Subject: Palletizing robot arm for our packing lines

Hello,

We build end-of-line packing lines for bottlers and food plants, and we buy in the robots that stack the cases. Delivery times hold up our lines, so we want a four-axis palletizing robot arm of our own. We need 60 a year. It belongs in the middle of the market: cost matters, but a stopped line costs our customers more.

It must carry 100 kg, gripper included, with cases up to 600 x 400 mm. The tool axis has to work anywhere from 1,300 to 1,850 mm from the axis of the base, with the tool face 500 to 1,800 mm above the floor. The tool must stay level within 0.5° there. We need 300° of swing at 100°/s or more, and the case turned 180° either way at 300°/s. The tool face is ISO 9409-1-125-6-M10, with 6 bar air and ten signal wires at the gripper.

What stands on the floor must fit in 1,000 x 1,000 mm and anchor in 200 mm of concrete. The whole machine may weigh 1,200 kg, the limit of our truck. Plants supply 380 V three-phase, and 5 kW on average is available. Our servo cabinet stands outside the fence; its drives take 200 V, and it has no room for anything more.

The halls have carton dust and some splashing, at 5 to 40 °C. Grease must not reach the cases. A plant fitter must be able to change any motor without taking the arm apart. ISO 10218-1 applies.

We have a general machine shop with welding, sheet metal and painting. Foundries, forges, moulders, gear cutters, extruders and heat treaters are all within a day's drive.

Regards,
Head of engineering, packing lines

## Design

**1. What the window and the load ask**

The window spans 1,300 mm of height and 550 mm of radius. The tool only has to move, swing and turn about a vertical axis; it never tilts.

- Static worst case: arm stretched out low with 100 kg.
- Dynamic worst case: swinging that load at full reach.
- Levelling worst case: the tool hangs 225 mm in front of its pivot. Load and wrist tip it with 100 x 9.81 x 0.225 + 35 x 9.81 x 0.15 = 272 N m.

**2. Two equal arms on a stand**

A vertical column with a sliding carriage would need 1,300 mm of guides sealed against carton dust. I choose hinged arms, because a rotary seal is easier to keep tight.

Both arms are 920 mm long. The shoulder is 250 mm forward of the base axis and 1,180 mm high. With the two arms' rises cancelling, the tool face is at 1,059 mm, near the middle of the window. The far low corner then needs the lower arm at 14°. Arms of 800 mm would need it at about 0°, below its 5° limit.

**3. Keeping the forearm's motor off the elbow**

A drive at the elbow is simple, but motor and reducer weigh about 65 kg and would add 65 x 9.81 x 0.92 = 590 N m at the shoulder. Both motors therefore sit on the shoulder axis, pointing apart. One turns the lower arm. The other turns a 340 mm crank between the turret's cheeks, and a rear link takes that motion to the forearm's tail.

The price is a limit on the angle between crank and lower arm, 37° to 160°. At 160° the link's lever is only 340 x sin 160° = 116 mm, so the drive's peak of 7,800 N m puts 67 kN in the link.

**4. Keeping the tool level without a fifth motor**

A servo at the wrist would have to hold 272 N m all day and would add mass at the tip. A second parallelogram does it passively: a level rod from the turret, a triangle on the elbow and an upper link to the wrist.

The smallest levers, at the raised and folded end of travel, are 66 mm for the rod and 51 mm for the link. The forces are 272/0.066 = 4.1 kN and 272/0.051 = 5.3 kN.

The rod is bowed. With the arm at 5°, a straight one would pass 146 mm from the shoulder axis, through a drive housing of 165 mm radius.

**5. A one-sided lower arm**

A forked arm would hold the elbow at both ends, but its far half would stand where the levelling links swing. I put the arm on one side, the forearm and rear link in the middle, and the levelling on the other side.

The elbow shaft is then a cantilever. At 67 kN and 125 mm its 100 mm root sees 8.4 kN m / 98,200 mm³ = 85 MPa, or 107 MPa with the triangle's load added. A notch factor of 3 makes it 321 MPa; tempered 42CrMo4 this thick yields at 550.

**6. Drives, axis by axis**

- **Lower arm.** Load, wrist, forearm and links come to about 259 kg at 0.92 m, and the arm to 110 kg at about 0.4 m: 2,770 N m against 3,100 rated. Should the moving parts come out 14% heavier, it is 3,030 N m. For those 3,100 N m the motor gives 18.1 of its 21.5 N m through 171:1, losses aside. At 100°/s it runs at 2,850 rpm, of 3,000 allowed.
- **Forearm.** Load and wrist need 135 x 9.81 x 0.92 = 1,220 N m, plus the forearm's own weight. The same motor and reducer serve, which saves a spare.
- **Base.** The load alone has 100 x 2.3² = 530 kg m². I estimate 1,100 in all, so the peak of 4,800 N m reaches 120°/s in about 0.5 s. A hollow 35:1 reducer leaves the centre free for cables. Gears of 24, 39 and 96 teeth bring the motor in from the side and make 140:1. The tilting moment is about 5.7 kN m, which the reducer's supplier must confirm.
- **Tool.** A 100 kg case of 600 x 400 mm has 4.3 kg m²; 280 N m brings it to 346°/s in 0.1 s. A 50:1 strain wave reducer is driven by a 30 to 50 tooth belt, because a motor on the axis would block the air and signal swivel.

All four motors have brakes and absolute encoders.

**7. Pivots that keep their grease**

Nine passive pivots each have a pair of taper roller bearings, a shim for preload, one or two lip seals and a nipple. At elbow and triangle the pairs stand back to back, which resists tilting better. The others stand face to face. That includes the wrist, where the upper link pulls 140 mm off the middle and tilts the pair with 5.3 x 0.14 = 0.74 kN m; its stiffness and life are to be tested.

The seals look inward to hold the grease, and have a dust lip on the outside. Too much grease would force them, so each filling is measured. The smallest pivots have about 45 cm³ of free room. Half is filled at assembly, and 2 g a year add 2.2 cm³, so ten years' fillings would all but fill them. The larger ones get a twentieth of their room a year. After ten years all are opened and cleaned.

**8. Stops for a runaway axis**

Polyurethane buffers end the arm, the crank and the angle between them. At the lower arm, peak torque gives 7,800/0.205 = 38 kN, while a 70 mm buffer bears 88 kN. A full-speed crash is worse: the rear link's lower fork must take an estimated 1,170 J of its buffer's 1,250, so this is to be recalculated with weighed parts. The base has a post of soft steel, which bends in a full-speed crash and is renewed from below.

**9. Cables and power**

Motor cables and a 25 mm hose rise through a tube of 62 mm bore in the base. Each lies free for 0.8 m between the connector box and the turret's cheek, so 165° of swing twists it by 206° a metre. Those that cross a joint further up hang in loops between clamps. The hose carries the tool motor's cables, air and signals to the wrist.

The cabinet has no room for a transformer, so a 10 kVA unit stands low in the stand and sends 200 V back. One sealed connector box holds the stand's sockets; no plug fits a second one.

**10. Making 60 a year**

- Turret, lower arm, crank, rear link, triangle, level rod, upper link and wrist box: ductile iron in sand moulds. Sixty a year pays for patterns but not for metal dies. They need draft, and machining stock on their seats. The crank is austempered before its seats are machined; its root is 66 mm thick, so its iron is alloyed with copper and nickel to harden right through.
- Forearm: sand-cast A356 in temper T6, to spare the shoulder drives. A steel liner holds the elbow's bearings.
- Gear pan: sand-cast A356.
- Stand: sawn S235 tube and cut plate, welded. The reducer's seat is faced and bored afterwards, since welding pulls it.
- Pins and sleeves: turned 42CrMo4, hardened and ground where seals and bearings sit.
- Gears: hobbed and case-hardened 16MnCr5.
- Spacers, covers and adapters: turned.
- Bought: motors, reducers, bearings, seals, buffers, belt, swivel, transformer, sockets.

**11. Assembly and service**

1. Weld and machine the stand; anchor it.
2. Lower in the base reducer; fit gears, pan and motor from below.
3. Fit turntable and turret, then the stop post.
4. Lower in the crank; fit its reducer, housing and motor.
5. Hang the lower arm with its reducer and elbow shaft; fit its motor.
6. Push on forearm and triangle, with bearings fitted on the bench.
7. Pin in the rear link and fit the level rod.
8. Hang the wrist with its drive cartridge, then the upper link.
9. Fit transformer, connector box and cables. Grease, and zero each axis with a 6 mm pin.

The three large motors come out with their pinion or input gear through the seal, after the arm is propped. The tool drive drops out of the wrist as one cartridge.

**12. Check against the brief**

- 100 kg: to be tested. At full reach the lower arm's drive must hold an estimated 2,770 to 3,030 of its 3,100 N m, so the castings must be weighed first; the bearings of the base, the wrist pivot and the tool reducer are still to be confirmed.
- Working window: met at all four corners and between: lower arm 14° to 95° (limits 5° and 128°), forearm -91° to -4° (-100° and 20°), crank to arm 46° to 109° (37° and 160°); full reach is 2,304 mm.
- Level within 0.5°: to be tested. I estimate 0.2° at full reach, and 0.8° in the raised, folded corner outside the window.
- Swing: met, 330° at 120°/s against 300° at 100°/s, with the motor at 2,800 of 3,000 rpm.
- Case turning: met, 346°/s, 360° either way against 300°/s and 180°, at 4,810 of 5,000 rpm.
- Tool face, air, signals: met, with six M10 on 125 mm, an air way for 10 bar against 6, and 12 signal ways against ten.
- Floor space: to be tested. The stand takes 830 x 904 mm bare, and the 96 mm left must hold the mating plugs and the bend of their cables. A 16 mm cable, bent to a radius of 64 mm, takes 72 mm of that, so the plugs must be angled and their depth checked.
- Concrete: to be tested. Four M20 studs are set 150 mm deep, which leaves 50 mm under them. Under a 24 mm hole the trade asks for 48 mm; studs 170 mm deep would leave only 30. The worst pull comes when the lower arm crashes at its rear limit: its buffer and an estimated 17 kN from the braked mass at shoulder height give 88 x 0.205 + 17 x 1.18 = 38 kN m, or up to 38 kN at one corner stud. Cracked C20/25 concrete holds about 42 kN at that depth. The resin's supplier must confirm depth and pull.
- Mass: not shown yet. I estimate 960 kg, but the castings may bring it to about 1,090 of the 1,200 kg allowed, before the transformer's housing; the sum must be redone from weighed parts.
- 380 V in, 200 V to the cabinet: met, by the 10 kVA transformer. 5 kW average: to be tested on a real cycle.
- Dust, splashes and temperature: not met yet, and still to be tested. The transformer has only its terminals covered: it must get a splash-proof housing, whose cooling and room are to be worked out.
- Grease: to be tested. The pivots' seals hold it in, and ten years' measured fillings, 22.5 + 10 x 2.2 = 44.5 cm³, all but fill the 45 cm³ estimated for the smallest: that room must be measured, and the pivots opened sooner if it is less. The tool reducer hangs over the cases and must be ordered with a sealed output, which isn't in the model yet. Seals that look outward would let spare grease out above the cases at each filling, at the wrist too.
- Motor change: met. Pinion and input gears, 65 and 48 mm across, pass seals of 70 and 50 mm; the tool drive hangs on six screws.
- ISO 10218-1: brakes and stops are there; conformity to be tested with the cabinet.
- Middle-market cost: not costed; prices for castings, motors and reducers are needed before release.
- 60 a year: shop hours and delivery times of bought parts are still to be worked out.

One weak spot stays open: the base post is spent in a crash, and the buyer must say whether a spare at each line will do. Two I don't accept, because the forearm drops with its load if either breaks. At the end of its buffer's stroke the rear link's upper fork has an estimated 160 MPa. A356 yields at 165, so the link is ductile iron, which yields at 250 and weighs about 27 kg more. The notch at the crank's hub has about 370 MPa, too much for plain ductile iron, so the crank is austempered and yields at 500. Both are to be inspected after such a crash.

The model below still lacks the transformer's housing, the angled plugs and the tool reducer's sealed output. I won't release it until all three are settled.

design.py (build123d, millimetres) builds the pieces and their assembly, and ends with product, the parts list, where each made piece names the folder of its shop programs. Part 1 of 5:

FILE: design.py
"""Four-axis palletizing robot with two parallelograms, on a welded stand."""
import functools
import math
from collections import namedtuple

from build123d import *


# Pieces of the linkage lie in the plane of the swing: x along the link, z across the robot toward its near side, 0 in its middle.

# ---------------------------------------------------------------- axes and links
STAND_H, TURRET_Z = 825, 830  # the turret runs 5 over the stand
SHOULDER = (250, 350)  # forward of J1, and over the turret's rim
ARM, FOREARM, CRANK = 920, 920, 340
ARM_ANGLE, FOREARM_ANGLE, CRANK_ANGLE = 112, -22.5, 150  # from the horizontal, as drawn
CRANK_LEAD = CRANK_ANGLE - FOREARM_ANGLE
ARM_RANGE, FOREARM_RANGE, SPREAD_RANGE = (5, 128), (-100, 20), (37, 160)  # the controller's limits; spread: from the lower arm to the crank
LEVEL_FRONT, LEVEL_REAR = (180, 120), (-185, 130)  # the levelling pins, from elbow, wrist pivot and shoulder
J4_X = 225
DRAFT = 1.5
STOCK, FACING = 3, 1  # on machined faces of castings, and of plates
UP, DOWN = (0, 0, 1), (0, 0, -1)

# ---------------------------------------------------------------- threads, holes and seats
PITCH = {3: 0.5, 4: 0.7, 5: 0.8, 6: 1, 8: 1.25, 10: 1.5, 12: 1.75, 16: 2, 20: 2.5}
CLEAR = {3: 3.4, 4: 4.5, 5: 5.5, 6: 6.6, 8: 9, 10: 11, 12: 13.5, 16: 17.5, 20: 22}
SUNK_HEAD = 2.24  # ISO 10642 head over thread
TOOLING = 8  # holes by which a casting is screwed to the machine's table
Holes = namedtuple("Holes", "at way d depth tap sink pitch ream", defaults=(0, 0, 0, False))  # mouths, drilling direction; tap: length of thread
SETTING_PIN = 6  # each axis is zeroed where this pin passes two reamed holes
Seat = namedtuple("Seat", "at way d depth raw lead fine", defaults=(0, 0, False))  # a milled round; raw: the hole that is there before; lead: chamfer; fine: a fit without one
Lathe = namedtuple("Lathe", "section holes grooves thread ground", defaults=((), (), None, ()))  # section: (diameter, z, chamfer); grooves: (root diameter, z from, z to); thread: (diameter, z from, z to); ground: diameters


def polar(r, angle, at=(0, 0)):
    return at[0] + r * math.cos(math.radians(angle)), at[1] + r * math.sin(math.radians(angle))


def beside(at, angle, along, across):
    return polar(along, angle, polar(across, angle + 90, at))


def on(z, *points):
    return tuple((x, y, z) for x, y in points)


def circle_of(count, pcd, z, start=0, at=(0, 0)):
    return on(z, *(polar(pcd / 2, start + 360 * k / count, at) for k in range(count)))


def corners_of(x, y, at=(0, 0)):
    return [(at[0] + i * x, at[1] + j * y) for i, j in ((1, 1), (-1, 1), (-1, -1), (1, -1))]


def tapped(at, way, d, length, through=False, pitch=0):
    return Holes(at, way, d, length + (0 if through else 3 * (pitch or PITCH[d])), length, 0, pitch)


def clearance(at, way, d, depth, sunk=False):
    return Holes(at, way, CLEAR[d], depth, 0, SUNK_HEAD * d * sunk)


def reamed(at, way, d, depth):
    return Holes(at, way, d, depth, ream=True)


def flank(at, z, angle, lean=0):
    """A place on a casting's side, whose z looks along angle and leans up by the draft."""
    return Plane((*at, z), z_dir=(*polar(math.cos(math.radians(lean)), angle), math.sin(math.radians(lean))))


def tapped_in(place, d, length, **more):
    return tapped([tuple(place.origin)], tuple(-place.z_dir), d, length, **more)


def first_drill(holes):
    if holes.ream:
        return round(holes.d) - (0.2 if holes.d <= 13 else 0.5)
    return round(holes.d - (holes.pitch or PITCH[holes.d]) + 0.001, 1) if holes.tap else holes.d


def spun(points):
    return Solid.revolve(Face(Wire.make_polygon([(r, 0, z) for r, z in dict.fromkeys(points)])), 360, Axis.Z)


def facing(point, way):
    """A place whose z looks out of a hole that was drilled along way."""
    return Plane(point, z_dir=-Vector(way)).location


def drill(*rows):
    for h in rows:
        r, core, sized = h.d / 2, first_drill(h) / 2, h.tap or h.depth - 0.5 * h.ream
        mouth = [(h.sink / 2, 1), (h.sink / 2, 0), (r, r - h.sink / 2)] if h.sink else [(r, 1)]
        bit = spun([(0, 1), *mouth, (r, -sized), (core, -sized), (core, -h.depth), (0, -h.depth - 0.6 * core)])
        add([facing(p, h.way) * bit for p in h.at], mode=Mode.SUBTRACT)


def bore(*seats):
    for s in seats:
        r = s.d / 2
        mouth = [(r + s.lead, 0), (r, -s.lead)] if s.lead else [(r, 0)]
        add([facing(p, s.way) * spun([(0, 0), *mouth, (r, -s.depth), (0, -s.depth)]) for p in s.at], mode=Mode.SUBTRACT)


def chamfered(section):
    """A lathe section as (radius, z), its chamfers cut."""
    points, out = [Vector(p[0] / 2, p[1]) for p in section], []
    for k, p in enumerate(points):
        c = section[k][2] if len(section[k]) > 2 else 0
        out += [p + (q - p).normalized() * c for q in (points[k - 1], points[(k + 1) % len(points)])] if c else [p]
    return [(round(p.X, 4), round(p.Y, 4)) for p in out]


def turn(shape):
    revolve(Face(Wire.make_polygon([(r, 0, z) for r, z in chamfered(shape.section)])), Axis.Z)
    for d, z0, z1 in shape.grooves:
        add(spun([(d / 2, z0), (d / 2 + 12, z0), (d / 2 + 12, z1), (d / 2, z1)]), mode=Mode.SUBTRACT)
    drill(*shape.holes)


def ring(outside, inside, z0, z1, edge=0.5):
    return [(inside, z0, edge), (outside, z0, edge), (outside, z1, edge), (inside, z1, edge)]


def rod(d, z0, z1, at=(0, 0)):
    return Solid.make_cylinder(d / 2, abs(z1 - z0), Plane((*at, min(z0, z1))))


def block(x0, x1, y0, y1, z0, z1):
    return Solid.make_box(x1 - x0, y1 - y0, z1 - z0, Plane((x0, y0, z0)))


# ---------------------------------------------------------------- outlines of castings
def rounded(*corners):
    """The circles (x, y, radius) that round a polygon's corners (x, y, radius), counter-clockwise; a hollow corner's radius comes out negative."""
    points, circles = [Vector(x, y) for x, y, _ in corners], []
    ways = [(points[(k + 1) % len(points)] - p) for k, p in enumerate(points)]
    turns = [math.atan2(a.cross(b).Z, a.dot(b)) for a, b in zip([ways[-1], *ways], ways)]
    legs = [c[2] * math.tan(abs(t) / 2) for c, t in zip(corners, turns)]
    room = [min(1, 0.97 * w.length / (legs[k] + legs[(k + 1) % len(legs)])) for k, w in enumerate(ways)]
    for k, (p, w, t) in enumerate(zip(points, ways, turns)):
        fit, w = min(room[k - 1], room[k]), w.normalized()
        r = math.copysign(corners[k][2] * fit, t)
        centre = p + w * legs[k] * fit + Vector(-w.Y, w.X) * r
        circles.append((centre.X, centre.Y, r))
    return circles


def inset(circles, by):
    return [(x, y, r - by) for x, y, r in circles]


def taper(height, draft=DRAFT):
    return abs(height) * math.tan(math.radians(draft))


def pad(at, angle, along, across, r=8):
    """The circles of a rounded rectangle that lies along angle, between two values each way."""
    (u0, u1), (v0, v1) = sorted(along), sorted(across)
    return rounded(*((*beside(at, angle, u, v), r) for u, v in ((u0, v0), (u1, v0), (u1, v1), (u0, v1))))


def wraps(circles):
    """A belt laid counter-clockwise round circles (x, y, radius), past those of negative radius on their other side: each circle, the angle at which it leaves it, its wrap, and the next."""
    pairs = list(zip(circles, [*circles[1:], circles[0]]))
    out = [math.degrees(math.atan2(b[1] - a[1], b[0] - a[0]) - math.acos((a[2] - b[2]) / math.dist(a[:2], b[:2]))) for a, b in pairs]
    return [(a, out[k], (out[k] - out[k - 1]) % 360 - 360 * (a[2] < 0), b) for k, (a, b) in enumerate(pairs)]


def outline(circles, z=0):
    """The face inside such a belt."""
    if len(circles) == 1:
        return Face(Wire.make_circle(circles[0][2], Plane((*circles[0][:2], z))))
    edges = []
    for a, leaves, sweep, b in wraps(circles):
        edges.append(Edge.make_three_point_arc(*on(z, *(polar(a[2], leaves - sweep * f, a) for f in (1, 0.5, 0)))))
        edges.append(Edge.make_line(*on(z, polar(a[2], leaves, a), polar(b[2], leaves, b))))
    return Face(Wire(edges))


def slab(circles, z0, z1, edge=0, draft=DRAFT):
    """The outline at z0, drawn with draft to z1, where its edge is rounded."""
    face = outline(circles, z0)
    solid = Solid.extrude_taper(face if face.normal_at().Z * (z1 - z0) > 0 else -face, (0, 0, z1 - z0), draft)
    return solid.fillet(edge, solid.faces().sort_by(Axis.Z)[-1 if z1 > z0 else 0].edges()) if edge else solid


def both(circles, near, far, edge=0, draft=DRAFT):
    """A slab to each side of the parting at z = 0."""
    return slab(circles, 0, near, edge, draft).fuse(slab(circles, 0, far, edge, draft))


def prism(circles, z0, z1):
    return Solid.extrude(outline(circles, z0), (0, 0, z1 - z0))


def dishes(circles, near, far, web, edge):
    """A pocket in each side, down to a web on the parting."""
    return [slab(circles, near + 1, web / 2, edge, 2), slab(circles, far - 1, -web / 2, edge, 2)]


def cored(at, d, near, far, waist=0):
    """A cast hole, d at its waist and wider toward both faces."""
    flare = math.tan(math.radians(2))
    return Pos(*at) * spun([(0, far - 1), (d / 2 + (waist - far) * flare, far - 1), (d / 2, waist), (d / 2 + (near - waist) * flare, near + 1), (0, near + 1)])


# ---------------------------------------------------------------- pivots: two taper roller bearings in a bore that opens to the far side
# Elbow and triangle bear tilting moments, and have theirs back to back; at the others they stand face to face.
# The seals lie with their backs against a lip and look inward, to hold the grease; a dust lip keeps carton dust out.
Bearing = namedtuple("Bearing", "name bore outside width cone cup angle lean rollers abutment grams")  # abutment: the largest shoulder that clears the cage at the cone's small end
Kit = namedtuple("Kit", "bearing seal cover pcd screws screw")  # seal: shaft, bore, width; cover: diameter, with its screws
LINK_KIT = Kit(Bearing("32008", 40, 68, 19, 19, 14.5, 13.9, 12.4, 22, 46, (89, 181)), (50, 62, 7), 104, 86, 4, 6)
WRIST_KIT = Kit(Bearing("30210", 50, 90, 21.75, 20, 17, 15.6, 13.7, 19, 57, (190, 350)), (60, 80, 8), 128, 110, 6, 6)
ELBOW_KIT = Kit(Bearing("30216", 80, 140, 28.25, 26, 22, 15.6, 13.8, 20, 90, (560, 1090)), (100, 120, 12), 200, 178, 8, 8)
SPIGOT, SHIM = 3, 0.5  # depth of the far bearing in its bore; a shim that is peeled until the pair is preloaded by 0.05
# Back to back, the bearings' tolerances and fits widen the gap between the inner rings by up to 0.8. That shim is sold 2 thick, and is drawn as peeled for nominal bearings.
INNER_SHIM, INNER_SHIM_SOLD = 1, 2
CAGE_ROOM, CUP_SHOULDER, LIP = 4, 2.5, 3  # past a cup's back; width of the shoulder at its front; gap round the shaft and thickness of the lip behind a seal
SLIP, EASY = 0.04, 0.16  # play of spigots, sleeves and pins on their diameter, and of those in milled or hardened seats
RING_GRIP = 0.03  # the cups are pressed in
Pivot = namedtuple("Pivot", "kit far face stack near back_to_back", defaults=(False,))  # z of the raw far side and of the machined face; length over both bearings; z of the near side
EYE = Pivot(LINK_KIT, -169, -166, 46, -103)
TONGUE = Pivot(LINK_KIT, -31, -28, 46, 35)
ELBOW = Pivot(ELBOW_KIT, -65, -53, 100, 65, True)
NOSE = Pivot(WRIST_KIT, -65, -55, 100, 65)
HUB = Pivot(WRIST_KIT, -150, -147, 56, -75, True)


def stack_ends(pivot, inward=0):
    """z of the pair's far and near end."""
    return pivot.face + SPIGOT + inward, pivot.face + SPIGOT + pivot.stack - inward


def cone_faces(pivot):
    """z of the outer faces of the two inner rings."""
    return stack_ends(pivot, 0 if pivot.back_to_back else pivot.kit.bearing.width - pivot.kit.bearing.cone)


def cup_faces(pivot):
    return stack_ends(pivot, pivot.kit.bearing.width - pivot.kit.bearing.cup if pivot.back_to_back else 0)


def seal_backs(pivot):
    """z of the inner ends of the seals' seats."""
    return stack_ends(pivot, -2 if pivot.back_to_back else -CAGE_ROOM)


def bore_steps(pivot):
    """Diameter and end of each step of the bore: cups, room for the cage, seal, lip."""
    (shaft, seal_d, width), outside, back = pivot.kit.seal, pivot.kit.bearing.outside, seal_backs(pivot)[1]
    return [(outside - RING_GRIP, cup_faces(pivot)[1]), *[(outside - 2 * CUP_SHOULDER, back)] * pivot.back_to_back, (seal_d, back + width), (shaft + 2 * LIP, max(pivot.near + 0.5, back + width + LIP))]


def raw_bore(pivot):
    return bore_steps(pivot)[-1][0] - 2 * STOCK - 2 * math.ceil((pivot.near - pivot.far) / 50)


def housing_core(pivot, at, waist=0):
    return cored(at, raw_bore(pivot), pivot.near, pivot.far, waist)


def cover_seat(pivot, raw, *at):
    return Seat(on(pivot.far, *at), UP, pivot.kit.cover + 2, pivot.face - pivot.far, raw)


def housing_seats(pivot, *at):
    steps, raw = bore_steps(pivot), raw_bore(pivot)
    starts = [pivot.face, *(end for _, end in steps)]
    seats = [Seat(on(z, *at), UP, d, end - z, raw, 1 if z == pivot.face else 0, d == pivot.kit.seal[1]) for z, (d, end) in zip(starts, steps[:-1])]
    return [cover_seat(pivot, raw, *at), *seats, Seat(on(pivot.near, *at), DOWN, steps[-1][0], pivot.near - starts[-2] + 0.5, raw)]


def cover_circle(kit, z, at=(0, 0)):
    return circle_of(kit.screws, kit.pcd, z, 180 / kit.screws, at)


def housing_holes(pivot, *at):
    return [tapped(cover_circle(pivot.kit, pivot.face, p), UP, pivot.kit.screw, 18) for p in at]


# flanges of the pins, each with four countersunk screws, but the anchor's with six
LINK_FLANGE, LINK_PCD, LUG_FACE, LUG_BACK = 114, 66, -78, -100
FORK_FLANGE, FORK_PCD, FORK_FACE, FORK_HALF, FORK_GAP = 84, 68, 58, 60, 42
WRIST_FLANGE, WRIST_PCD, WRIST_FACE, WRIST_SPOT = 102, 78, 98, 120
ANCHOR_FLANGE, ANCHOR_PCD, ANCHOR_FACE = 90, 70, -86

# ---------------------------------------------------------------- shoulder drives; z = 0 on the carrier's face, rising toward the motor
RV_CARRIER, RV_BODY, RV_FLANGE, RV_LENGTH = 240, 284, 325, 125
RV_FLANGE_Z = (46, 76)
RV_CASE_BOLTS, RV_CASE_PCD, RV_CARRIER_BOLTS, RV_CARRIER_PCD = 16, 304, 12, 190
RV_RATIO, RV_GROOVE = 171, (279.2, 92, 96)  # the groove takes an O-ring 279 x 3
FLOOR_Z = (131, 151)  # the wall behind the reducer, on which the motor adapter sits
RV_REGISTER = (250, 112)  # in the case's rear end; it centres the motor adapter, which passes the wall freely
RV_PIN_ANGLE = 15  # its spigot centres the carrier, and one diamond pin clocks it
RV_PIN = polar(RV_CARRIER_PCD / 2, RV_PIN_ANGLE)
# Grease goes in at the motor adapter, through the cycloid stage and the output bearing, and out by a port in the carrier's face, from which a drilling leads to a plug.
RV_PORT_R, RV_PORT_ANGLE, RV_PORT_D, RV_PORT_POCKET = 105, 45, 6, (8, 0, 1.5)  # the pocket takes an O-ring 8 x 2
OUTLET_ANGLE, OUTLET_UNDER = 27, 14  # of J2's plug in the turret's rim; from a carrier's face to the drilling
J2_CLOCK = OUTLET_ANGLE - RV_PORT_ANGLE  # of J2's carrier in the turret
ADAPTER_D, ADAPTER_SEAT, ADAPTER_PCD, ADAPTER_T = 284, 250.3, 268, 20
J2_FACE, J3_FACE = 94, -51  # the carriers' faces, across the robot
DOWEL, DOWEL_L, DOWEL_IN, DOWEL_GRIP = 12, 24, 13, 0.03  # dowels are pressed so far into holes reamed under size
# A diamond pin bears on two lands, and leaves 0.14, 0.12 or 0.09 each way toward the dowel or spigot that it works with.
DIAMONDS = {DOWEL: (DOWEL_IN, DOWEL_L, 2, 0.05), 8: (8, 14, 1.3, 0.04), 6: (6, 12, 1, 0.03)}  # by diameter: lengths of shank and pin, width of the lands, their play

# ---------------------------------------------------------------- end stops
# Their polyurethane takes 5 J a cm3 when it is squeezed by 44%, at 23 MPa. Each stops one axis from full speed with the rated load, gravity's work over the stroke included:
#   stop           buffer    takes                      lever   meets             needs
#   J2 forward     70 x 70   1250 J in 31 mm, 88 kN     205     630 J + gravity   1060 J
#   J2 back        70 x 70   the same                   205     630 J + gravity    900 J
#   J3, each end   60 x 50    660 J in 22 mm, 65 kN     142     510 J              510 J
#   lower fork     70 x 70   1250 J in 31 mm, 88 kN     165     630 J + gravity   1170 J
#   upper fork     70 x 60   1070 J in 26 mm, 88 kN     140     630 J + gravity    970 J
# Each holds more than its drive's peak torque, and the links clear each other over its whole stroke.
Buffer = namedtuple("Buffer", "d height stud reach grams")
LONG_BUFFER, SHORT_BUFFER, CRANK_BUFFER = Buffer(70, 70, 12, 22, 430), Buffer(70, 60, 12, 22, 385), Buffer(60, 50, 12, 22, 250)
OVERRUN = 0.6  # degrees from each limit to its buffer
ARM_BUFFER_R, ARM_BUFFER_Z, ARM_BUFFER_ANGLE = 205, 139, 44  # of the buffers' tips, to each side of the arm
LUG_R, LUG_T, LUG_ENDS = (168, 240), 48, (102, 163)  # the lugs of arm and turret: radii, thickness, z of their ends
ARM_ZERO, ARM_ZERO_AT = 90, beside((0, 0), -ARM_BUFFER_ANGLE, 177, 83)  # the arm's angle when it is pinned, and the hole in its lug
CRANK_NECK, CRANK_BUFFER_R, CRANK_ZERO_R = (-30, 59), (154, 142), 186  # the crank's leading and trailing flank, and where the turret's buffers meet them; it is pinned with the forearm level
CRANK_ENDS = [FOREARM_RANGE[0] + CRANK_LEAD - OVERRUN, FOREARM_RANGE[1] + CRANK_LEAD + OVERRUN]
HORN_ANGLE, HORN_R = 153, 140  # where the horn of the forearm's tail meets the buffer in the rear link's upper fork, from that pin
HEEL_R = 165  # where the crank meets the buffer at the lower fork, from that pin

# ---------------------------------------------------------------- servo motors; z = 0 on the flange, the shaft toward -z
Servo = namedtuple("Servo", "side length flange pilot pcd screw shaft reach collar key")  # key: width, height over the shaft
MAIN = Servo(180, 320, 20, 114.3, 200, 12, 35, 60, 6, (10, 3))
SMALL = Servo(80, 124, 8, 70, 90, 6, 19, 35, 4, (6, 2.5))
HUB_D, HUB_SEAL = 50, (50, 72, 8)  # of the gear on a main motor's shaft
PILOT_DEPTH = 5


def outlet(plug_at, radius, port, way):
    """The drilling from a plug at that radius to a carrier's port, and the hole that joins them."""
    return [Holes([tuple(plug_at.origin)], tuple(-plug_at.z_dir), 10, round(radius - RV_PORT_R + 2), 11, 0, 1), Holes([port], way, RV_PORT_D, OUTLET_UNDER)]


def servo_plugs(m):
    """Place, diameter and reach past the frame of the plugs for power and encoder, on the motor's -x side."""
    k = m.side / 180
    return [(0.58 * m.length, 40 * k, 48 * k), (0.94 * m.length, 27 * k, 22 * k)]


def motor_circle(servo, z, at=(0, 0)):
    return circle_of(4, servo.pcd, z, 45, at)


# ---------------------------------------------------------------- block clamps of the hose, DIN 3015
CLAMP, CLAMP_PITCH = (30, 50, 36), 33  # along and across the hose, height; between its screws


def clamp_screws(at, angle):
    return [beside(at, angle, 0, side * CLAMP_PITCH / 2) for side in (1, -1)]


# ================================================================ turret; origin on J1 at its rim, y up
BASE_HALF, BASE_Y = 325, (0, 36)
CHEEK_R, CHEEK_IN, CHEEK_WEB, CHEEK_OUT = 205, 62, 98, 100
TURRET_WALL, LEAN_WALL = 12, 17
WEB_HOLE = (5, 162, 63)
TURRET_DRAFT = 1.1
REAR_TOP, FRONT_TOP = 395, 205  # where the leaning plates have narrowed to the cheeks
ANCHOR_AT = (SHOULDER[0] + LEVEL_REAR[0], SHOULDER[1] + LEVEL_REAR[1])
TURNTABLE_T = 20
TURRET_SEAT = TURNTABLE_T - FACING
TURRET_BOLTS = [(x, n * side) for x in (-175, 220) for n in (135, 215) for side in (1, -1)]
TURRET_PADS = [(x, 175 * side) for x in (-175, 220) for side in (1, -1)]  # a dowel stands in the first, and a diamond pin in the last
PAD_D = 126
CABLE_BORE = 76
BREATHER_AT, J1_ZERO_AT = (0, 118), (0, 317)  # in plan, on the far side
# The cables leave by a window in each cheek, where an entry plate grips them
HOSE, POWER, SUPPLY, WRIST_POWER, SIGNAL, TAIL, EARTH, PAIR = 25, 16, 12, 9, 7, 6, 4, 2.5
ENTRIES, ENTRY_SCREWS, ENTRY_T = {HOSE: (168, 133), POWER: (138, 143), SIGNAL: (118, 148)}, [(134, 108), (154, 171)], 12
TURRET_WINDOW = [(*ENTRIES[HOSE], 21), (*ENTRIES[SIGNAL], 14)]
ARM_STOPS = [(ARM_RANGE[0] - OVERRUN - ARM_BUFFER_ANGLE, -1, 0), (ARM_RANGE[1] + OVERRUN + ARM_BUFFER_ANGLE, 1, CHEEK_OUT - 8)]  # angle of the lug's face, the side it lies on, z of its foot
LEDGES = [(angle, r, v + math.copysign(CRANK_BUFFER.height, v)) for angle, r, v in zip(CRANK_ENDS, CRANK_BUFFER_R, CRANK_NECK)]  # between the cheeks: the crank's angle, along and across it
CRANK_LEDGES = [pad(SHOULDER, angle, (r - 35, r + 38), (v, v + math.copysign(36, v)), 4) for angle, r, v in LEDGES]
CRANK_STOPS = [flank(beside(SHOULDER, angle, r, v), 0, angle - math.copysign(90, v)) for angle, r, v in LEDGES]
CRANK_SWING = [(*polar(r, CRANK_ENDS[1] + 8, SHOULDER), half) for r, half in ((CRANK, 74), (215, 68))]  # the web hole's tube is open above, where the crank dips in
TURRET_SIDE = [(-311, -30, 20), (311, -30, 20), (351, 26, -20), (*SHOULDER, CHEEK_R + 2), (-311, 26, 20)]
TURRET_INSIDE = [(-298, 5, 10), (300, 5, 10), (347, 16, -37), (*SHOULDER, CHEEK_R + 2 - LEAN_WALL), (-298, 26, 10)]
TURRET_MOUTH = rounded((-146, 174, 10), (150, 170, 60), (400, 270, 60), (385, 460, 8), (500, 555, 10), (500, 640, 30), (-100, 640, 30), (-300, 234, 10))
SHELF_WINDOW = pad((0, 0), 0, (420, 480), (330, 405))  # the front wall ends in a shelf, and is open under it
TURRET_NEAR_SEATS = [Seat(on(CHEEK_WEB, SHOULDER), DOWN, RV_CARRIER, CHEEK_WEB - J2_FACE, 108, 1)]
J3_SEAT = J3_FACE - RV_FLANGE_Z[0]
TURRET_FAR_SEATS = [Seat(on(-CHEEK_OUT, SHOULDER), UP, RV_FLANGE + 7, CHEEK_OUT + J3_SEAT, RV_BODY - 10),
                    Seat(on(J3_SEAT, SHOULDER), UP, RV_BODY, 0.5 - J3_SEAT - CHEEK_IN, RV_BODY - 10, 1),
                    Seat(on(-CHEEK_OUT, ANCHOR_AT), UP, ANCHOR_FLANGE, CHEEK_OUT + ANCHOR_FACE, 0, 1)]
TURRET_UNDER_SEATS = [Seat([(x, TURRET_SEAT - STOCK, n) for x, n in TURRET_PADS], (0, 1, 0), PAD_D, STOCK)]
TURRET_TIES = on(CHEEK_OUT, (-205, 62), (215, 128), (315, 150))  # for cable ties, and the hold for machining
TURRET_TOOLING = [Holes(TURRET_TIES, DOWN, TOOLING, CHEEK_OUT), Holes([(x, y, -z) for x, y, z in TURRET_TIES], UP, TOOLING, CHEEK_OUT)]
RIM_PLUG_R = CHEEK_R + 2 - taper(J2_FACE - OUTLET_UNDER, TURRET_DRAFT)  # in the near cheek
RIM_PLUG = flank(polar(RIM_PLUG_R, OUTLET_ANGLE, SHOULDER), J2_FACE - OUTLET_UNDER, OUTLET_ANGLE)
TURRET_OUTLET = outlet(RIM_PLUG, RIM_PLUG_R, (*polar(RV_PORT_R, OUTLET_ANGLE, SHOULDER), J2_FACE), DOWN)
TURRET_HOLES = [tapped(circle_of(RV_CARRIER_BOLTS, RV_CARRIER_PCD, CHEEK_WEB, J2_CLOCK, SHOULDER), DOWN, 16, 40, True),
                tapped(circle_of(RV_CASE_BOLTS, RV_CASE_PCD, J3_SEAT, 11.25, SHOULDER), UP, 12, 39),
                tapped(circle_of(6, ANCHOR_PCD, ANCHOR_FACE, 0, ANCHOR_AT), UP, 8, 27, True),
                clearance([(x, TURRET_SEAT, n) for x, n in TURRET_BOLTS], (0, 1, 0), 16, BASE_Y[1] - TURRET_SEAT + 1),
                reamed([(x, TURRET_SEAT, n) for x, n in TURRET_PADS[::3]], (0, 1, 0), DOWEL, 12),
                Holes([(BREATHER_AT[0], BASE_Y[1], -BREATHER_AT[1])], (0, -1, 0), 18, BASE_Y[1] - TURRET_SEAT),
                reamed([(J1_ZERO_AT[0], BASE_Y[0], -J1_ZERO_AT[1])], (0, 1, 0), SETTING_PIN, BASE_Y[1] + 3),
                reamed(on(-CHEEK_OUT, polar(CRANK_ZERO_R, CRANK_LEAD, SHOULDER)), UP, SETTING_PIN, CHEEK_OUT - CHEEK_IN + 2),
                *(tapped_in(stop, CRANK_BUFFER.stud, CRANK_BUFFER.reach + 3) for stop in CRANK_STOPS),
                *(tapped(on(side * CHEEK_WEB, *ENTRY_SCREWS), (0, 0, -side), 6, TURRET_WALL + 2) for side in (1, -1))]
TURRET_NEAR_PINS = [reamed(on(J2_FACE, beside(SHOULDER, J2_CLOCK, *RV_PIN)), DOWN, DOWEL, 14), reamed(on(CHEEK_OUT, beside(SHOULDER, ARM_ZERO, *ARM_ZERO_AT)), DOWN, SETTING_PIN, CHEEK_OUT - CHEEK_IN + 2)]


def turret_pattern():
    """The turret's outside, with the prints of its tray cores and of the core under it."""
    return both(TURRET_SIDE, BASE_HALF, -BASE_HALF, 0, TURRET_DRAFT)


def turret_lugs():
    stops = [slab(inset(pad(SHOULDER, angle, LUG_R, (0, side * LUG_T)), -taper(ARM_BUFFER_Z - foot)), foot, LUG_ENDS[1], 3) for angle, side, foot in ARM_STOPS]
    return [slab([(*ANCHOR_AT, 58)], 0, -CHEEK_OUT, 4), *stops]


@functools.cache
def turret_tray(side):
    """The room beside a cheek, between the base and the two leaning plates."""
    with BuildPart() as tray:
        add(slab(TURRET_INSIDE, side * CHEEK_WEB, side * (BASE_HALF + 1), 0, TURRET_DRAFT))
        split(bisect_by=Plane.ZX.offset(BASE_Y[1]))
        fillet(tray.faces().sort_by(Axis.Z)[0 if side > 0 else -1].edges(), 8)
        rakes = [[(BASE_Y[1], BASE_HALF), (top, CHEEK_OUT), (700, CHEEK_OUT), (700, BASE_HALF + 1), (BASE_Y[1], BASE_HALF + 1)] for top in (REAR_TOP, FRONT_TOP)]
        rear, front = (Solid.extrude(Face(Wire.make_polygon([(150, y, side * n) for y, n in rake])), (reach, 0, 0)) for rake, reach in zip(rakes, (-550, 370)))
        add(rear.fuse(front))
    return tray.part


@functools.cache
def turret_room():
    """The room between the cheeks, open at the top for crank and rear link."""
    inner = CHEEK_WEB - TURRET_WALL
    with BuildPart() as room:
        add(both(TURRET_INSIDE, inner, -inner, 5, 1))
        split(bisect_by=Plane.ZX.offset(BASE_Y[1] + 2))
        add([both(opening, inner - 6, 6 - inner, 4) for opening in (TURRET_MOUTH, SHELF_WINDOW)])
        for side in (1, -1):
            add(rod(2 * CHEEK_R + 10, side * CHEEK_IN, side * CHEEK_OUT, SHOULDER), mode=Mode.SUBTRACT)
        add(rod(120, -CHEEK_IN, -CHEEK_OUT, ANCHOR_AT), mode=Mode.SUBTRACT)
        add([prism(ledge, -CHEEK_OUT, CHEEK_OUT) for ledge in CRANK_LEDGES], mode=Mode.SUBTRACT)
        add(rod(2 * (WEB_HOLE[2] + 11), -CHEEK_OUT, CHEEK_OUT, WEB_HOLE[:2]), mode=Mode.SUBTRACT)
        add(both(CRANK_SWING, inner - 12, 12 - inner) - rod(2 * CHEEK_R + 20, -CHEEK_OUT, CHEEK_OUT, SHOULDER))
    return room.part


def turret_openings():
    return [cored(WEB_HOLE[:2], 2 * WEB_HOLE[2] - 5, CHEEK_OUT, -CHEEK_OUT),
            slab([(*SHOULDER, RV_BODY / 2 - STOCK)], -CHEEK_OUT - 1, 5 - CHEEK_IN, 0, 2),
            slab([(*SHOULDER, 55)], CHEEK_OUT + 1, CHEEK_IN - 5, 0, 2),
            *(slab(TURRET_WINDOW, side * (CHEEK_OUT + 1), side * (CHEEK_IN - 5), 0, 2) for side in (1, -1))]


@functools.cache
def turret_underside():
    """The pocket that hides the turntable, with the way for the cables."""
    floor = Plane((0, BASE_Y[0], 0), x_dir=(1, 0, 0), z_dir=(0, 1, 0))
    with BuildPart() as pocket:
        add(floor * slab([(x, y, 20) for x, y in corners_of(BASE_HALF - 34, BASE_HALF - 36)], -1, TURNTABLE_T + 3, 5))
        add([floor * slab([(x, -n, PAD_D / 2 - 2)], TURNTABLE_T + 4, TURRET_SEAT - STOCK, 0, 10) for x, n in TURRET_PADS], mode=Mode.SUBTRACT)
        add(floor * slab([(0, 0, CABLE_BORE / 2)], 0, BASE_Y[1] + 5))
        add(block(-400, 400, -60, BASE_Y[0], -400, 400))
    return pocket.part


@functools.cache
def turret_casting():
    with BuildPart() as turret:
        add(turret_pattern())
        for room in (turret_tray(1), turret_tray(-1), turret_underside()):
            add(room, mode=Mode.SUBTRACT)
        add(turret_lugs())
        add(turret_room(), mode=Mode.SUBTRACT)
        add(turret_openings(), mode=Mode.SUBTRACT)
    return turret.part


def make_turret():
    with BuildPart() as turret:
        add(turret_casting())
        bore(*TURRET_UNDER_SEATS, *TURRET_NEAR_SEATS, *TURRET_FAR_SEATS)
        drill(*TURRET_TOOLING, *TURRET_HOLES, *TURRET_NEAR_PINS, *TURRET_OUTLET)
    return turret.part


# ================================================================ lower arm; origin on J2
ARM_WALL = 9
ARM_INNER, ARM_PARTING, ARM_OUTER = 167, 178, (355, 290)  # z of the inner face, and of the outer face at shoulder and elbow
ARM_ROWS = [(0, 182, 17), (460, 150, 58), (ARM, 113, 50)]  # x, half width, width of the facet
ARM_ROOM_ROWS = [(135, 163, 30), (460, 140, 53), (800, 108, 46)]
ARM_FACET = (32, 66)  # its height at shoulder and elbow
FACET_LINE = [(0, 0), (0.015, 0.13), (0.07, 0.25), (0.15, 0.36), (0.25, 0.47), (0.35, 0.58), (0.46, 0.69), (0.57, 0.8), (0.69, 0.9), (0.84, 0.975), (1, 1)]
ARM_MOUTH, ARM_RAW_PILOT = 318, 204
ARM_SEAT, ARM_FLOOR = J2_FACE + RV_FLANGE_Z[1], (J2_FACE + FLOOR_Z[0], J2_FACE + FLOOR_Z[1])
ELBOW_AT = (ARM, 0)
ELBOW_FLOOR, ELBOW_SEAT, ELBOW_BOSS = 180, 150, (108, 70)
ELBOW_RECESS = [(ARM + 2, 0, 87), (ARM - 34, 0, 87)]
ELBOW_FLANGE, ELBOW_PCD, ELBOW_SCREWS, ELBOW_FLANGE_T, ELBOW_SINK = 150, 125, 10, 25, 13
ARM_WINDOWS = [[(270, 25, 42), (330, 25, 42)], [(680, 35, 26), (755, 55, 26)]]  # in the inner face, for the core's prints; the hose leaves by the first
ARM_LUGS = [inset(pad((0, 0), side * ARM_BUFFER_ANGLE, LUG_R, (-side * LONG_BUFFER.height, -side * (LONG_BUFFER.height + LUG_T))), -taper(ARM_PARTING - ARM_BUFFER_Z)) for side in (1, -1)]
ARM_BUFFERS = [flank(beside((0, 0), side * ARM_BUFFER_ANGLE, ARM_BUFFER_R, -side * LONG_BUFFER.height), ARM_BUFFER_Z, side * (ARM_BUFFER_ANGLE + 90), -DRAFT) for side in (1, -1)]
LUG_BRIDGE = pad((0, 0), 0, (192, 224), (-62, 62))  # the two lugs back each other, and stand on pads inside the arm
LUG_PADS = [pad((0, 0), side * ARM_BUFFER_ANGLE, (LUG_R[0] - 16, LUG_R[1] + 6), (-side * 20, -side * (LONG_BUFFER.height + LUG_T + 6))) for side in (1, -1)]
TROUGH = [(0, -1), (38, -1), (38, 70), (27, 92), (0, 92)]  # in the inner face, under each buffer
TROUGH_BACK = [(0, -5), (38 + ARM_WALL, -5), (38 + ARM_WALL, 72), (27 + ARM_WALL, 94), (0, 94)]  # the core follows it, so that the wall stays even
ARM_CLAMP, ARM_CLAMP_ANGLE = (600, 55), 15  # holds the hose on the inner face, below the elbow
FOOT_PAD, BRACKET_SCREWS = (183, 22, 318), (268, 303)  # under the foot, for the cable bracket: radius, half width and end; z of its screws
BRACKET_AT = Plane((-FOOT_PAD[0], 0, ARM_PARTING)).location * Rot(0, DRAFT - 90, 0) * Pos(-ARM_PARTING, 0)  # x along the motor, z out of the pad
ARM_INNER_SEATS = [Seat(on(ARM_INNER, (0, 0)), UP, RV_FLANGE + 3, ARM_SEAT - ARM_INNER, RV_BODY - 10),
                   Seat(on(ARM_SEAT, (0, 0)), UP, RV_BODY, 46, RV_BODY - 10, 1),
                   Seat(on(ELBOW_SEAT - ELBOW_FLANGE_T, ELBOW_AT), UP, ELBOW_FLANGE, ELBOW_FLANGE_T, 96, 1)]
ARM_OUTER_SEATS = [Seat(on(ARM_FLOOR[1] + STOCK, (0, 0)), DOWN, ADAPTER_D + 2, STOCK, ARM_RAW_PILOT),
                   Seat(on(ARM_FLOOR[1], (0, 0)), DOWN, ADAPTER_SEAT, ARM_FLOOR[1] - ARM_FLOOR[0] + 0.5, ARM_RAW_PILOT, 1),
                   Seat(circle_of(ELBOW_SCREWS, ELBOW_PCD, ELBOW_FLOOR, 0, ELBOW_AT), DOWN, 20, ELBOW_SINK, CLEAR[12])]
# Six holes for the hold on the machine
ARM_TOOLING = [Holes(circle_of(2, 66, ELBOW_FLOOR, 90, ELBOW_AT), DOWN, TOOLING, 24), Holes(circle_of(4, RV_CASE_PCD, ARM_INNER, 11.25), UP, TOOLING, ARM_FLOOR[1] + STOCK - ARM_INNER + 1),
               clearance(circle_of(ELBOW_SCREWS, ELBOW_PCD, ELBOW_FLOOR, 0, ELBOW_AT), DOWN, 12, ELBOW_FLOOR - ELBOW_SEAT + STOCK + 1)]
ARM_HOLES = [tapped(circle_of(RV_CASE_BOLTS, RV_CASE_PCD, ARM_SEAT, 11.25), UP, 12, 26),
             tapped(circle_of(8, ADAPTER_PCD, ARM_FLOOR[1], 22.5), DOWN, 8, 12),
             *(tapped_in(seat, LONG_BUFFER.stud, LONG_BUFFER.reach + 3) for seat in ARM_BUFFERS), reamed(on(LUG_ENDS[0], ARM_ZERO_AT), UP, SETTING_PIN, 14),
             tapped(on(ARM_INNER, *clamp_screws(ARM_CLAMP, ARM_CLAMP_ANGLE)), UP, 6, ARM_WALL + 6, True), *(tapped_in(Plane(BRACKET_AT * Pos(z, 0)), 6, 12) for z in BRACKET_SCREWS)]


def arm_level(rows, shrink, share, z):
    """The arm's outline at the height z(x), drawn in by shrink(x) and by that share of its facets."""
    (x0, r0), (x1, r1), (x2, r2) = [(x, half - shrink(x) - facet * share) for x, half, facet in rows]
    lift = lambda *points: [(x, y, z(x)) for x, y in points]
    foot = Edge.make_three_point_arc(*lift(*(polar(r0, a, (x0, 0)) for a in (83, 180, 277))))
    head = Edge.make_three_point_arc(*lift(*(polar(r2, a, (x2, 0)) for a in (-84, 0, 84))))
    return Wire([foot, Edge.make_spline([foot @ 1, *lift((x1, -r1)), head @ 0], [foot % 1, head % 0]), head, Edge.make_spline([head @ 1, *lift((x1, r1)), foot @ 0], [head % 1, foot % 0])])


def arm_body(rows, wall):
    """The arm's skin, or with wall the room inside it."""
    along = lambda ends, x: ends[0] + (ends[1] - ends[0]) * x / ARM
    height = lambda x, rise: along(ARM_OUTER, x) - wall - along(ARM_FACET, x) * (1 - rise)
    lean = lambda x: (height(x, 0) - ARM_PARTING) * math.tan(math.radians(DRAFT))
    flat = lambda z, by: arm_level(rows, lambda x: by, 0, lambda x: z)
    facets = [arm_level(rows, lean, share, lambda x: height(x, rise)) for share, rise in FACET_LINE]
    inner = ARM_INNER + wall
    with BuildPart() as body:
        add(Solid.make_loft([flat(inner, 7), flat(inner + 2, 2.6), flat(inner + 7, 0.5), flat(ARM_PARTING + wall, 0), facets[0]], ruled=True))
        add(Solid.make_loft(facets))
    return body.part


@functools.cache
def arm_outside():
    with BuildPart() as arm:
        add(arm_body(ARM_ROWS, 0))
        add(slab([(*ELBOW_AT, ELBOW_BOSS[0] - 5)], ARM_INNER + 5, ELBOW_BOSS[1], 5))
        add([seat * Pos(0, 0, 1) * spun(TROUGH) for seat in ARM_BUFFERS], mode=Mode.SUBTRACT)
        add([*(slab(lug, ARM_PARTING, LUG_ENDS[0], 2) for lug in ARM_LUGS), slab(LUG_BRIDGE, ARM_PARTING, LUG_ENDS[0] + 12, 2)])
        add(slab(pad((0, 0), 180, (FOOT_PAD[0] - 14, FOOT_PAD[0]), (-FOOT_PAD[1] - 4, FOOT_PAD[1] + 4), 6), ARM_PARTING, FOOT_PAD[2]))
        add(slab(ELBOW_RECESS, ARM_OUTER[0] - 40, ELBOW_FLOOR, 5, 3), mode=Mode.SUBTRACT)
        fillet(arm.edges(Select.LAST).filter_by_position(Axis.Z, ELBOW_FLOOR + 70, ARM_OUTER[0]).filter_by_position(Axis.X, ARM - 150, ARM + 150), 5)
        add(slab([(*ELBOW_AT, 88)], ELBOW_BOSS[1] - 1, ELBOW_SEAT - ELBOW_FLANGE_T, 3, 2), mode=Mode.SUBTRACT)
        add(slab([(*ELBOW_AT, ELBOW_FLANGE / 2 - STOCK)], ELBOW_SEAT - ELBOW_FLANGE_T - 1, ELBOW_SEAT - STOCK, 0, 2), mode=Mode.SUBTRACT)
        add(slab([(*ELBOW_AT, 50)], ELBOW_SEAT - STOCK - 1, ELBOW_SEAT + 8, 3, 2), mode=Mode.SUBTRACT)
    return arm.part


def arm_prints():
    """The openings of the hollow, which carry its core."""
    rough, relief, floor = RV_BODY / 2 - STOCK, ARM_SEAT + 38, ARM_FLOOR[1] + STOCK
    shoulder = spun([(0, 135), (rough - 2, 135), (rough, ARM_PARTING), (rough, relief), (rough + 22, relief), (rough + 22, ARM_FLOOR[0]), (ARM_RAW_PILOT / 2, ARM_FLOOR[0]),
                     (ARM_RAW_PILOT / 2, floor), (ARM_MOUTH / 2, floor), (ARM_MOUTH / 2, 350), (ARM_MOUTH / 2 - 1.5, 390), (0, 390)])
    bosses = [rod(24, relief, ARM_FLOOR[0], p[:2]) for p in ARM_TOOLING[1].at]
    return [shoulder.cut(*bosses), *(slab(window, ARM_PARTING + 1, 135) for window in ARM_WINDOWS)]


@functools.cache
def arm_room():
    with BuildPart() as room:
        add(arm_body(ARM_ROOM_ROWS, ARM_WALL))
        add([rod(2 * 170, 100, ARM_FLOOR[1] + STOCK + 2), prism(inset(ELBOW_RECESS, -ARM_WALL - 2), 100, 400), rod(2 * 104, 100, ELBOW_FLOOR + 6, ELBOW_AT)], mode=Mode.SUBTRACT)
        add([prism(plan, 100, ARM_INNER + 33) for plan in LUG_PADS], mode=Mode.SUBTRACT)
        add([seat * Pos(0, 0, 1) * spun(TROUGH_BACK) for seat in ARM_BUFFERS], mode=Mode.SUBTRACT)
        add(arm_prints())
    return room.part


def make_lower_arm():
    with BuildPart() as arm:
        add(arm_outside())
        add(arm_room(), mode=Mode.SUBTRACT)
        bore(*ARM_INNER_SEATS, *ARM_OUTER_SEATS)
        drill(*ARM_TOOLING, *ARM_HOLES)
    return arm.part


# ================================================================ forearm; origin on the elbow
FOREARM_HALF, FOREARM_WEB = 65, 12
TAIL_AT, NOSE_AT = polar(CRANK, CRANK_LEAD), (FOREARM, 0)
FOREARM_SIDE = rounded((-235, -43, 8), (30, -132, 230), (400, -72, 1900), (FOREARM + 74, -74, 73), (FOREARM + 74, 74, 73), (430, 70, 1500), (20, 184, 420), (-190, 174, 600), (-312, 138, 8), (-258, 80, 70), (-263, 7, 90))
HORN_FACE = HORN_ANGLE + CRANK_LEAD - SPREAD_RANGE[0] + OVERRUN  # it lies in the fork
FOREARM_TONGUE = rounded((-215, -20, 10), (-215, 158, 20), (-415, 104, 66), (-398, -8, 62),
                         *((*beside(TAIL_AT, HORN_FACE, HORN_R + u, v), r) for u, v, r in ((-62, 0, 25), (34, 0, 6), (34, 26, 12), (-30, 68, 10))))
FOREARM_POCKETS = [rounded((-229, -27, 20), (-118, -60, 20), (-128, 40, 110), (-26, 126, 18), (-36, 164, 18), (-180, 158, 500), (-286, 131, 17), (-244, 78, 80)),
                   rounded((92, -108, 20), (400, -58, 1900), (FOREARM - 30, -60, 15), (FOREARM - 92, 0, 66), (FOREARM - 30, 60, 15), (430, 56, 1500), (66, 152, 22), (128, 20, 150))]
TAIL_WINDOW = ((-182, 54), 108)
TONGUE_DISH = [(-305, 108, 13)]
ELBOW_CHAMBER = rounded((-108, -46, 15), (30, -114, 120), (86, -104, 12), (107, 15, 120), (62, 154, 12), (-16, 170, 10), (-20, 116, 15), (-112, 36, 90))  # between the bearings
WEB_HOLES = [(478, 34), (478, -34)]
FOREARM_CLAMP, FOREARM_CLAMP_ANGLE = polar(135, 72), -32  # holds the hose on the face over the elbow
TIE_SCREW = flank((808, 71.4), 50, 90.4, DRAFT)  # in the upper edge
LINER_D, LINER_NOSE, LINER_STEP, LINER_GRIP, LINER_RAW = 160, 144, 58, 0.09, 132  # a steel liner, shrunk in, holds the elbow's cups and shuts the chamber off
FOREARM_SEATS = [*housing_seats(TONGUE, TAIL_AT), cover_seat(ELBOW, LINER_RAW, (0, 0)), Seat(on(ELBOW.face, (0, 0)), UP, LINER_D, LINER_STEP - ELBOW.face, LINER_RAW, 1),
                 Seat(on(ELBOW.near, (0, 0)), DOWN, LINER_NOSE + 1, ELBOW.near - LINER_STEP + 0.5, LINER_RAW), *housing_seats(NOSE, NOSE_AT)]
FOREARM_TOOLING = [Holes(on(FOREARM_WEB / 2, (-84, 112), (140, -72)), DOWN, TOOLING, 14)]
FOREARM_HOLES = [*housing_holes(TONGUE, TAIL_AT), *housing_holes(ELBOW, (0, 0)), *housing_holes(NOSE, NOSE_AT), tapped_in(TIE_SCREW, 6, 16, through=True),
                 tapped(on(FOREARM_HALF, *clamp_screws(FOREARM_CLAMP, FOREARM_CLAMP_ANGLE)), DOWN, 6, 17), tapped(on(FOREARM_WEB / 2, *WEB_HOLES), DOWN, 6, 15, True)]


def forearm_core():
    return both(ELBOW_CHAMBER, 25, -25, 6).fuse(both([(0, 0, LINER_RAW / 2 + 2)], FOREARM_HALF + 20, -FOREARM_HALF - 20))


@functools.cache
def forearm_outside():
    with BuildPart() as forearm:
        add(both(FOREARM_SIDE, FOREARM_HALF, -FOREARM_HALF, 4))
        add(both(FOREARM_TONGUE, TONGUE.near, TONGUE.far, 4))
        for pocket in FOREARM_POCKETS:
            add(dishes(pocket, FOREARM_HALF, -FOREARM_HALF, FOREARM_WEB, 8), mode=Mode.SUBTRACT)
        add(dishes(TONGUE_DISH, TONGUE.near, TONGUE.far, FOREARM_WEB, 5), mode=Mode.SUBTRACT)
        add([cored(*TAIL_WINDOW, 8, -8), housing_core(TONGUE, TAIL_AT), housing_core(NOSE, NOSE_AT)], mode=Mode.SUBTRACT)
    return forearm.part


def make_forearm():
    with BuildPart() as forearm:
        add(forearm_outside())
        add(forearm_core(), mode=Mode.SUBTRACT)
        bore(*FOREARM_SEATS)
        drill(*FOREARM_TOOLING, *FOREARM_HOLES)
    return forearm.part


# ================================================================ rear link; origin on the crank's pin
# It is ductile iron, which yields at 250 MPa; at J3's peak torque its bow has 120 at most, and at the end of the upper buffer's stroke the root of the fork's cheeks has 160.
LINK_ENDS = [(0, 0), (ARM, 0)]
REAR_SIDE = rounded((-34, -84, 63), (320, 96, 620), (680, 85, 480), (ARM + 30, -80, 63), (ARM + 96, 36, 63), (790, 176, 380), (470, 200, 1300), (170, 147, 700), (-84, 34, 63))

REAR_POCKET = rounded((183, 44, 30), (322, 106, 620), (676, 97, 490), (738, 68, 34), (766, 156, 38), (470, 190, 1300), (150, 117, 36))
REAR_WEB, RAMP_L, RAMP_STEP = 12, 110, 6  # at each end the pockets' floors rise toward the forks, to a low step
RAMPS = [((160, 85), 22), ((757, 117), 165)]  # the pockets' ends, and the way into them
RAMP_HOLLOWS, RAMP_UNDER = [rounded((110, 58, 10), (168, 80, 30), (222, 70, 10), (203, 134, 10), (95, 90, 10)), pad(*RAMPS[1], (-60, 56), (-28, 34), 10)], 42  # each fork's core runs on so far behind the ramps
# A buffer in the root of each fork keeps crank and forearm's tail off the link
FORK_BUFFERS = [LONG_BUFFER, SHORT_BUFFER]
FORK_ROOTS = [(LINK_ENDS[0], SPREAD_RANGE[1] + OVERRUN - 180, HEEL_R, LONG_BUFFER.height - CRANK_NECK[0]), (LINK_ENDS[1], HORN_ANGLE, HORN_R, -SHORT_BUFFER.height)]  # pin, angle, along and across to the seat
FORK_STOPS = [flank(beside(pin, angle, u, v), 0, angle - math.copysign(90, v)) for pin, angle, u, v in FORK_ROOTS]
FORK_SEATS = [pad(pin, angle, (u - 37, u + 70), (v, 1.2 * v), 1) for pin, angle, u, v in FORK_ROOTS]
HEEL = pad(*FORK_ROOTS[0][:2], (HEEL_R - 20, HEEL_R + 39), (FORK_ROOTS[0][3] - 2, FORK_ROOTS[0][3] + 24), 5)  # carries the lower seat out past the link's edge
from_seat = lambda k, *corners: [(*beside(*FORK_ROOTS[k][:2], FORK_ROOTS[k][2] + u, FORK_ROOTS[k][3] + v), r) for u, v, r in corners]
REAR_SLOTS = [rounded((-100, -100, 20), (230, -100, 20), *from_seat(0, (52, 3, 10), (-46, 3, 3)), (122, 110, 20), (122, 170, 20), (-100, 170, 20)),
              rounded((730, -100, 20), (1030, -100, 20), (1030, 200, 20), *from_seat(1, (-42, -70, 20), (-42, -3, 3), (44, -3, 10), (44, 120, 20)))]
CHEEK_PAD, PAD_GAP = rounded(*from_seat(1, (-58, 40, 10), (60, 40, 10), (60, 150, 10), (-58, 150, 10))), 38  # beside the horn the upper fork's cheeks are thicker
REAR_SEATS = [Seat(on(FORK_HALF, *LINK_ENDS), DOWN, FORK_FLANGE + 2, FORK_HALF - FORK_FACE, 42), Seat(on(FORK_FACE, *LINK_ENDS), DOWN, LINK_KIT.seal[0], FORK_FACE - FORK_GAP + 0.5, 42, 1),
              Seat(on(-FORK_HALF, *LINK_ENDS), UP, LINK_KIT.seal[0], FORK_HALF - FORK_GAP + 0.5, 42, 1)]
REAR_TOOLING = [Holes(on(REAR_WEB / 2, (310, 124), (470, 140), (600, 138)), DOWN, TOOLING, 14)]
REAR_HOLES = [*(tapped(circle_of(4, FORK_PCD, FORK_FACE, 0, p), DOWN, 6, 19, True) for p in LINK_ENDS),
              *(tapped_in(stop, b.stud, length, through=True) for stop, b, length in zip(FORK_STOPS, FORK_BUFFERS, (46, 38)))]


def ramp(at, angle, back=0):
    half = [(RAMP_L + 50, REAR_WEB / 2 - 2, 1), (RAMP_L, REAR_WEB / 2 - 2, 120), (0, FORK_HALF - RAMP_STEP, 10), (-40, FORK_HALF - RAMP_STEP, 1)]
    return Pos(*at) * Rot(0, 0, angle) * Pos(-back, 0) * Rot(90, 0, 0) * prism(rounded(*half, *((x, -y, r) for x, y, r in half[::-1])), -90, 90)


def rear_link_outside():
    pockets = [dish.cut(*(ramp(*end) for end in RAMPS)) for dish in dishes(REAR_POCKET, FORK_HALF, -FORK_HALF, REAR_WEB, 14)]
    with BuildPart() as link:
        add([both(REAR_SIDE, FORK_HALF, -FORK_HALF, 5), both(HEEL, FORK_GAP - 4, 4 - FORK_GAP, 3)])
        add(pockets, mode=Mode.SUBTRACT)
    return link.part


def rear_link_cores():
    hollows = [both(plan, FORK_GAP - 8, 8 - FORK_GAP, 6) & ramp(*end, RAMP_UNDER) for end, plan in zip(RAMPS, RAMP_HOLLOWS)]
    pads = [slab(CHEEK_PAD, side * FORK_HALF, side * PAD_GAP) for side in (1, -1)]
    return [both(slot, FORK_GAP, -FORK_GAP, 6).fuse(hollow).cut(prism(seat, -FORK_HALF, FORK_HALF), *pads).fuse(both([(*end, 22)], FORK_HALF + 15, -FORK_HALF - 15))
            for slot, hollow, seat, end in zip(REAR_SLOTS, hollows, FORK_SEATS, LINK_ENDS)]


def make_rear_link():
    with BuildPart() as link:
        add(rear_link_outside())
        add(rear_link_cores(), mode=Mode.SUBTRACT)
        bore(*REAR_SEATS)
        drill(*REAR_TOOLING, *REAR_HOLES)
    return link.part


# ================================================================ level rod and upper link; origins on their first pins
EYE_R = 58
# Both lie on the middle of their bearings, so that their eyes stay square. The rod's bow is a deep I-section
LINK_MIDDLE, ROD_FAR, ROD_WEB = sum(stack_ends(EYE)) / 2, -165, 8
ROD_SIDE = rounded((-24, -52, 38), (168, 66, 300), (740, 46, 300), (ARM + 24, -52, 38), (ARM + 50, 26, 38), (690, 142, 620), (190, 156, 460), (-50, 26, 38))
ROD_POCKET = rounded((83, 29, 14), (165, 78, 312), (742, 58, 312), (832, 10, 14), (856, 59, 14), (688, 130, 608), (193, 144, 448), (60, 71, 14))
EYE_SEATS, EYE_HOLES = housing_seats(EYE, *LINK_ENDS), housing_holes(EYE, *LINK_ENDS)
ROD_TOOLING = [Holes(on(LINK_MIDDLE + ROD_WEB / 2, (120, 75), (350, 105), (570, 98), (800, 56)), DOWN, TOOLING, ROD_WEB + 2)]
UPPER_T = 20
UPPER_TOOLING = [Holes(on(LINK_MIDDLE + UPPER_T / 2, (72, 0), (FOREARM - 72, 0)), DOWN, TOOLING, UPPER_T + 2)]
UPPER_SIDE = rounded((-57, -57, 56), (230, -40, 1500), (660, -40, 1500), (FOREARM + 57, -58, 56), (FOREARM + 57, 58, 56), (660, 40, 1500), (230, 40, 1500), (-57, 57, 56))


@functools.cache
def level_rod_casting():
    with BuildPart() as link:
        for side, near, far in [(ROD_SIDE, EYE.near - 1, ROD_FAR), *(([(*p, EYE_R)], EYE.near, EYE.far) for p in LINK_ENDS)]:
            add([slab(side, LINK_MIDDLE, near, 3), slab(side, LINK_MIDDLE, far, 3)])
        add([slab(ROD_POCKET, z, LINK_MIDDLE + side * ROD_WEB / 2, 6, 2) for z, side in ((EYE.near, 1), (ROD_FAR - 1, -1))], mode=Mode.SUBTRACT)
        add([housing_core(EYE, p, LINK_MIDDLE) for p in LINK_ENDS], mode=Mode.SUBTRACT)
    return link.part


def make_level_rod():
    with BuildPart() as link:
        add(level_rod_casting())
        bore(*EYE_SEATS)
        drill(*ROD_TOOLING, *EYE_HOLES)
    return link.part


@functools.cache
def upper_link_casting():
    with BuildPart() as link:
        add([slab(UPPER_SIDE, LINK_MIDDLE, LINK_MIDDLE + side * UPPER_T / 2, 3) for side in (1, -1)])
        add([slab([(*p, EYE_R + 1)], LINK_MIDDLE, z, 3) for p in LINK_ENDS for z in (EYE.near, EYE.far)])
        add([housing_core(EYE, p, LINK_MIDDLE) for p in LINK_ENDS], mode=Mode.SUBTRACT)
    return link.part


def make_upper_link():
    with BuildPart() as link:
        add(upper_link_casting())
        bore(*EYE_SEATS)
        drill(*UPPER_TOOLING, *EYE_HOLES)
    return link.part


# ================================================================ triangle; origin on the elbow
TRIANGLE_SIDE = [(0, 0, 73), (*LEVEL_FRONT, 60), (10, 1178, -1000), (*LEVEL_REAR, 60)]
TRIANGLE_POCKET = rounded((0, 84, 90), (100, 42, 10), (112, 150, 10), (0, 143, 900), (-116, 155, 10), (-102, 50, 10))
TRIANGLE_WEB = 9
# A deep frame on the far side backs both lugs, as near to the eyes as the links' swing lets it
TRIANGLE_FRAME = rounded((-56, 22, 10), (70, 22, 10), (112, 124, 60), (133, 176, 5), (10, 171, 700), (-140, 185, 5), (-118, 140, 40), (-120, 104, 10))
TRIANGLE_FRAME_POCKET, FRAME_FAR = rounded((0, 84, 90), (68, 62, 10), (102, 155, 10), (0, 153, 700), (-102, 163, 10), (-98, 112, 10), (-56, 66, 10)), -146
LUG_PINS = [LEVEL_FRONT, LEVEL_REAR]
TRIANGLE_NEAR_SEATS = [Seat(on(HUB.near, *LUG_PINS), DOWN, LINK_FLANGE + 2, HUB.near - LUG_FACE, 42), Seat(on(LUG_FACE, *LUG_PINS), DOWN, LINK_KIT.seal[0], LUG_FACE - LUG_BACK + 0.5, 42, 1)]
TRIANGLE_FAR_SEATS = housing_seats(HUB, (0, 0))
TRIANGLE_TOOLING = [Holes(on(LUG_BACK + TRIANGLE_WEB, (-80, 132), (-58, 96), (60, 90), (76, 128)), DOWN, TOOLING, 11)]
TRIANGLE_HOLES = [*housing_holes(HUB, (0, 0)), *(tapped(circle_of(4, LINK_PCD, LUG_FACE, 0, p), DOWN, 8, 25, True) for p in LUG_PINS)]


@functools.cache
def triangle_casting():
    with BuildPart() as triangle:
        add(slab(TRIANGLE_SIDE, LUG_BACK, HUB.near, 2))
        add([slab([(0, 0, 71)], LUG_BACK, HUB.far, 3), slab(TRIANGLE_FRAME, LUG_BACK, FRAME_FAR, 2)])
        add(slab(TRIANGLE_FRAME_POCKET, FRAME_FAR - 1, LUG_BACK, 4, 2), mode=Mode.SUBTRACT)
        add(slab(TRIANGLE_POCKET, HUB.near + 1, LUG_BACK + TRIANGLE_WEB, 4, 2), mode=Mode.SUBTRACT)
        add([housing_core(HUB, (0, 0), LUG_BACK), *(slab([(*p, 22)], HUB.near + 1, LUG_BACK - 1, 0, 2) for p in LUG_PINS)], mode=Mode.SUBTRACT)
    return triangle.part


def make_triangle():
    with BuildPart() as triangle:
        add(triangle_casting())
        bore(*TRIANGLE_NEAR_SEATS, *TRIANGLE_FAR_SEATS)
        drill(*TRIANGLE_TOOLING, *TRIANGLE_HOLES)
    return triangle.part
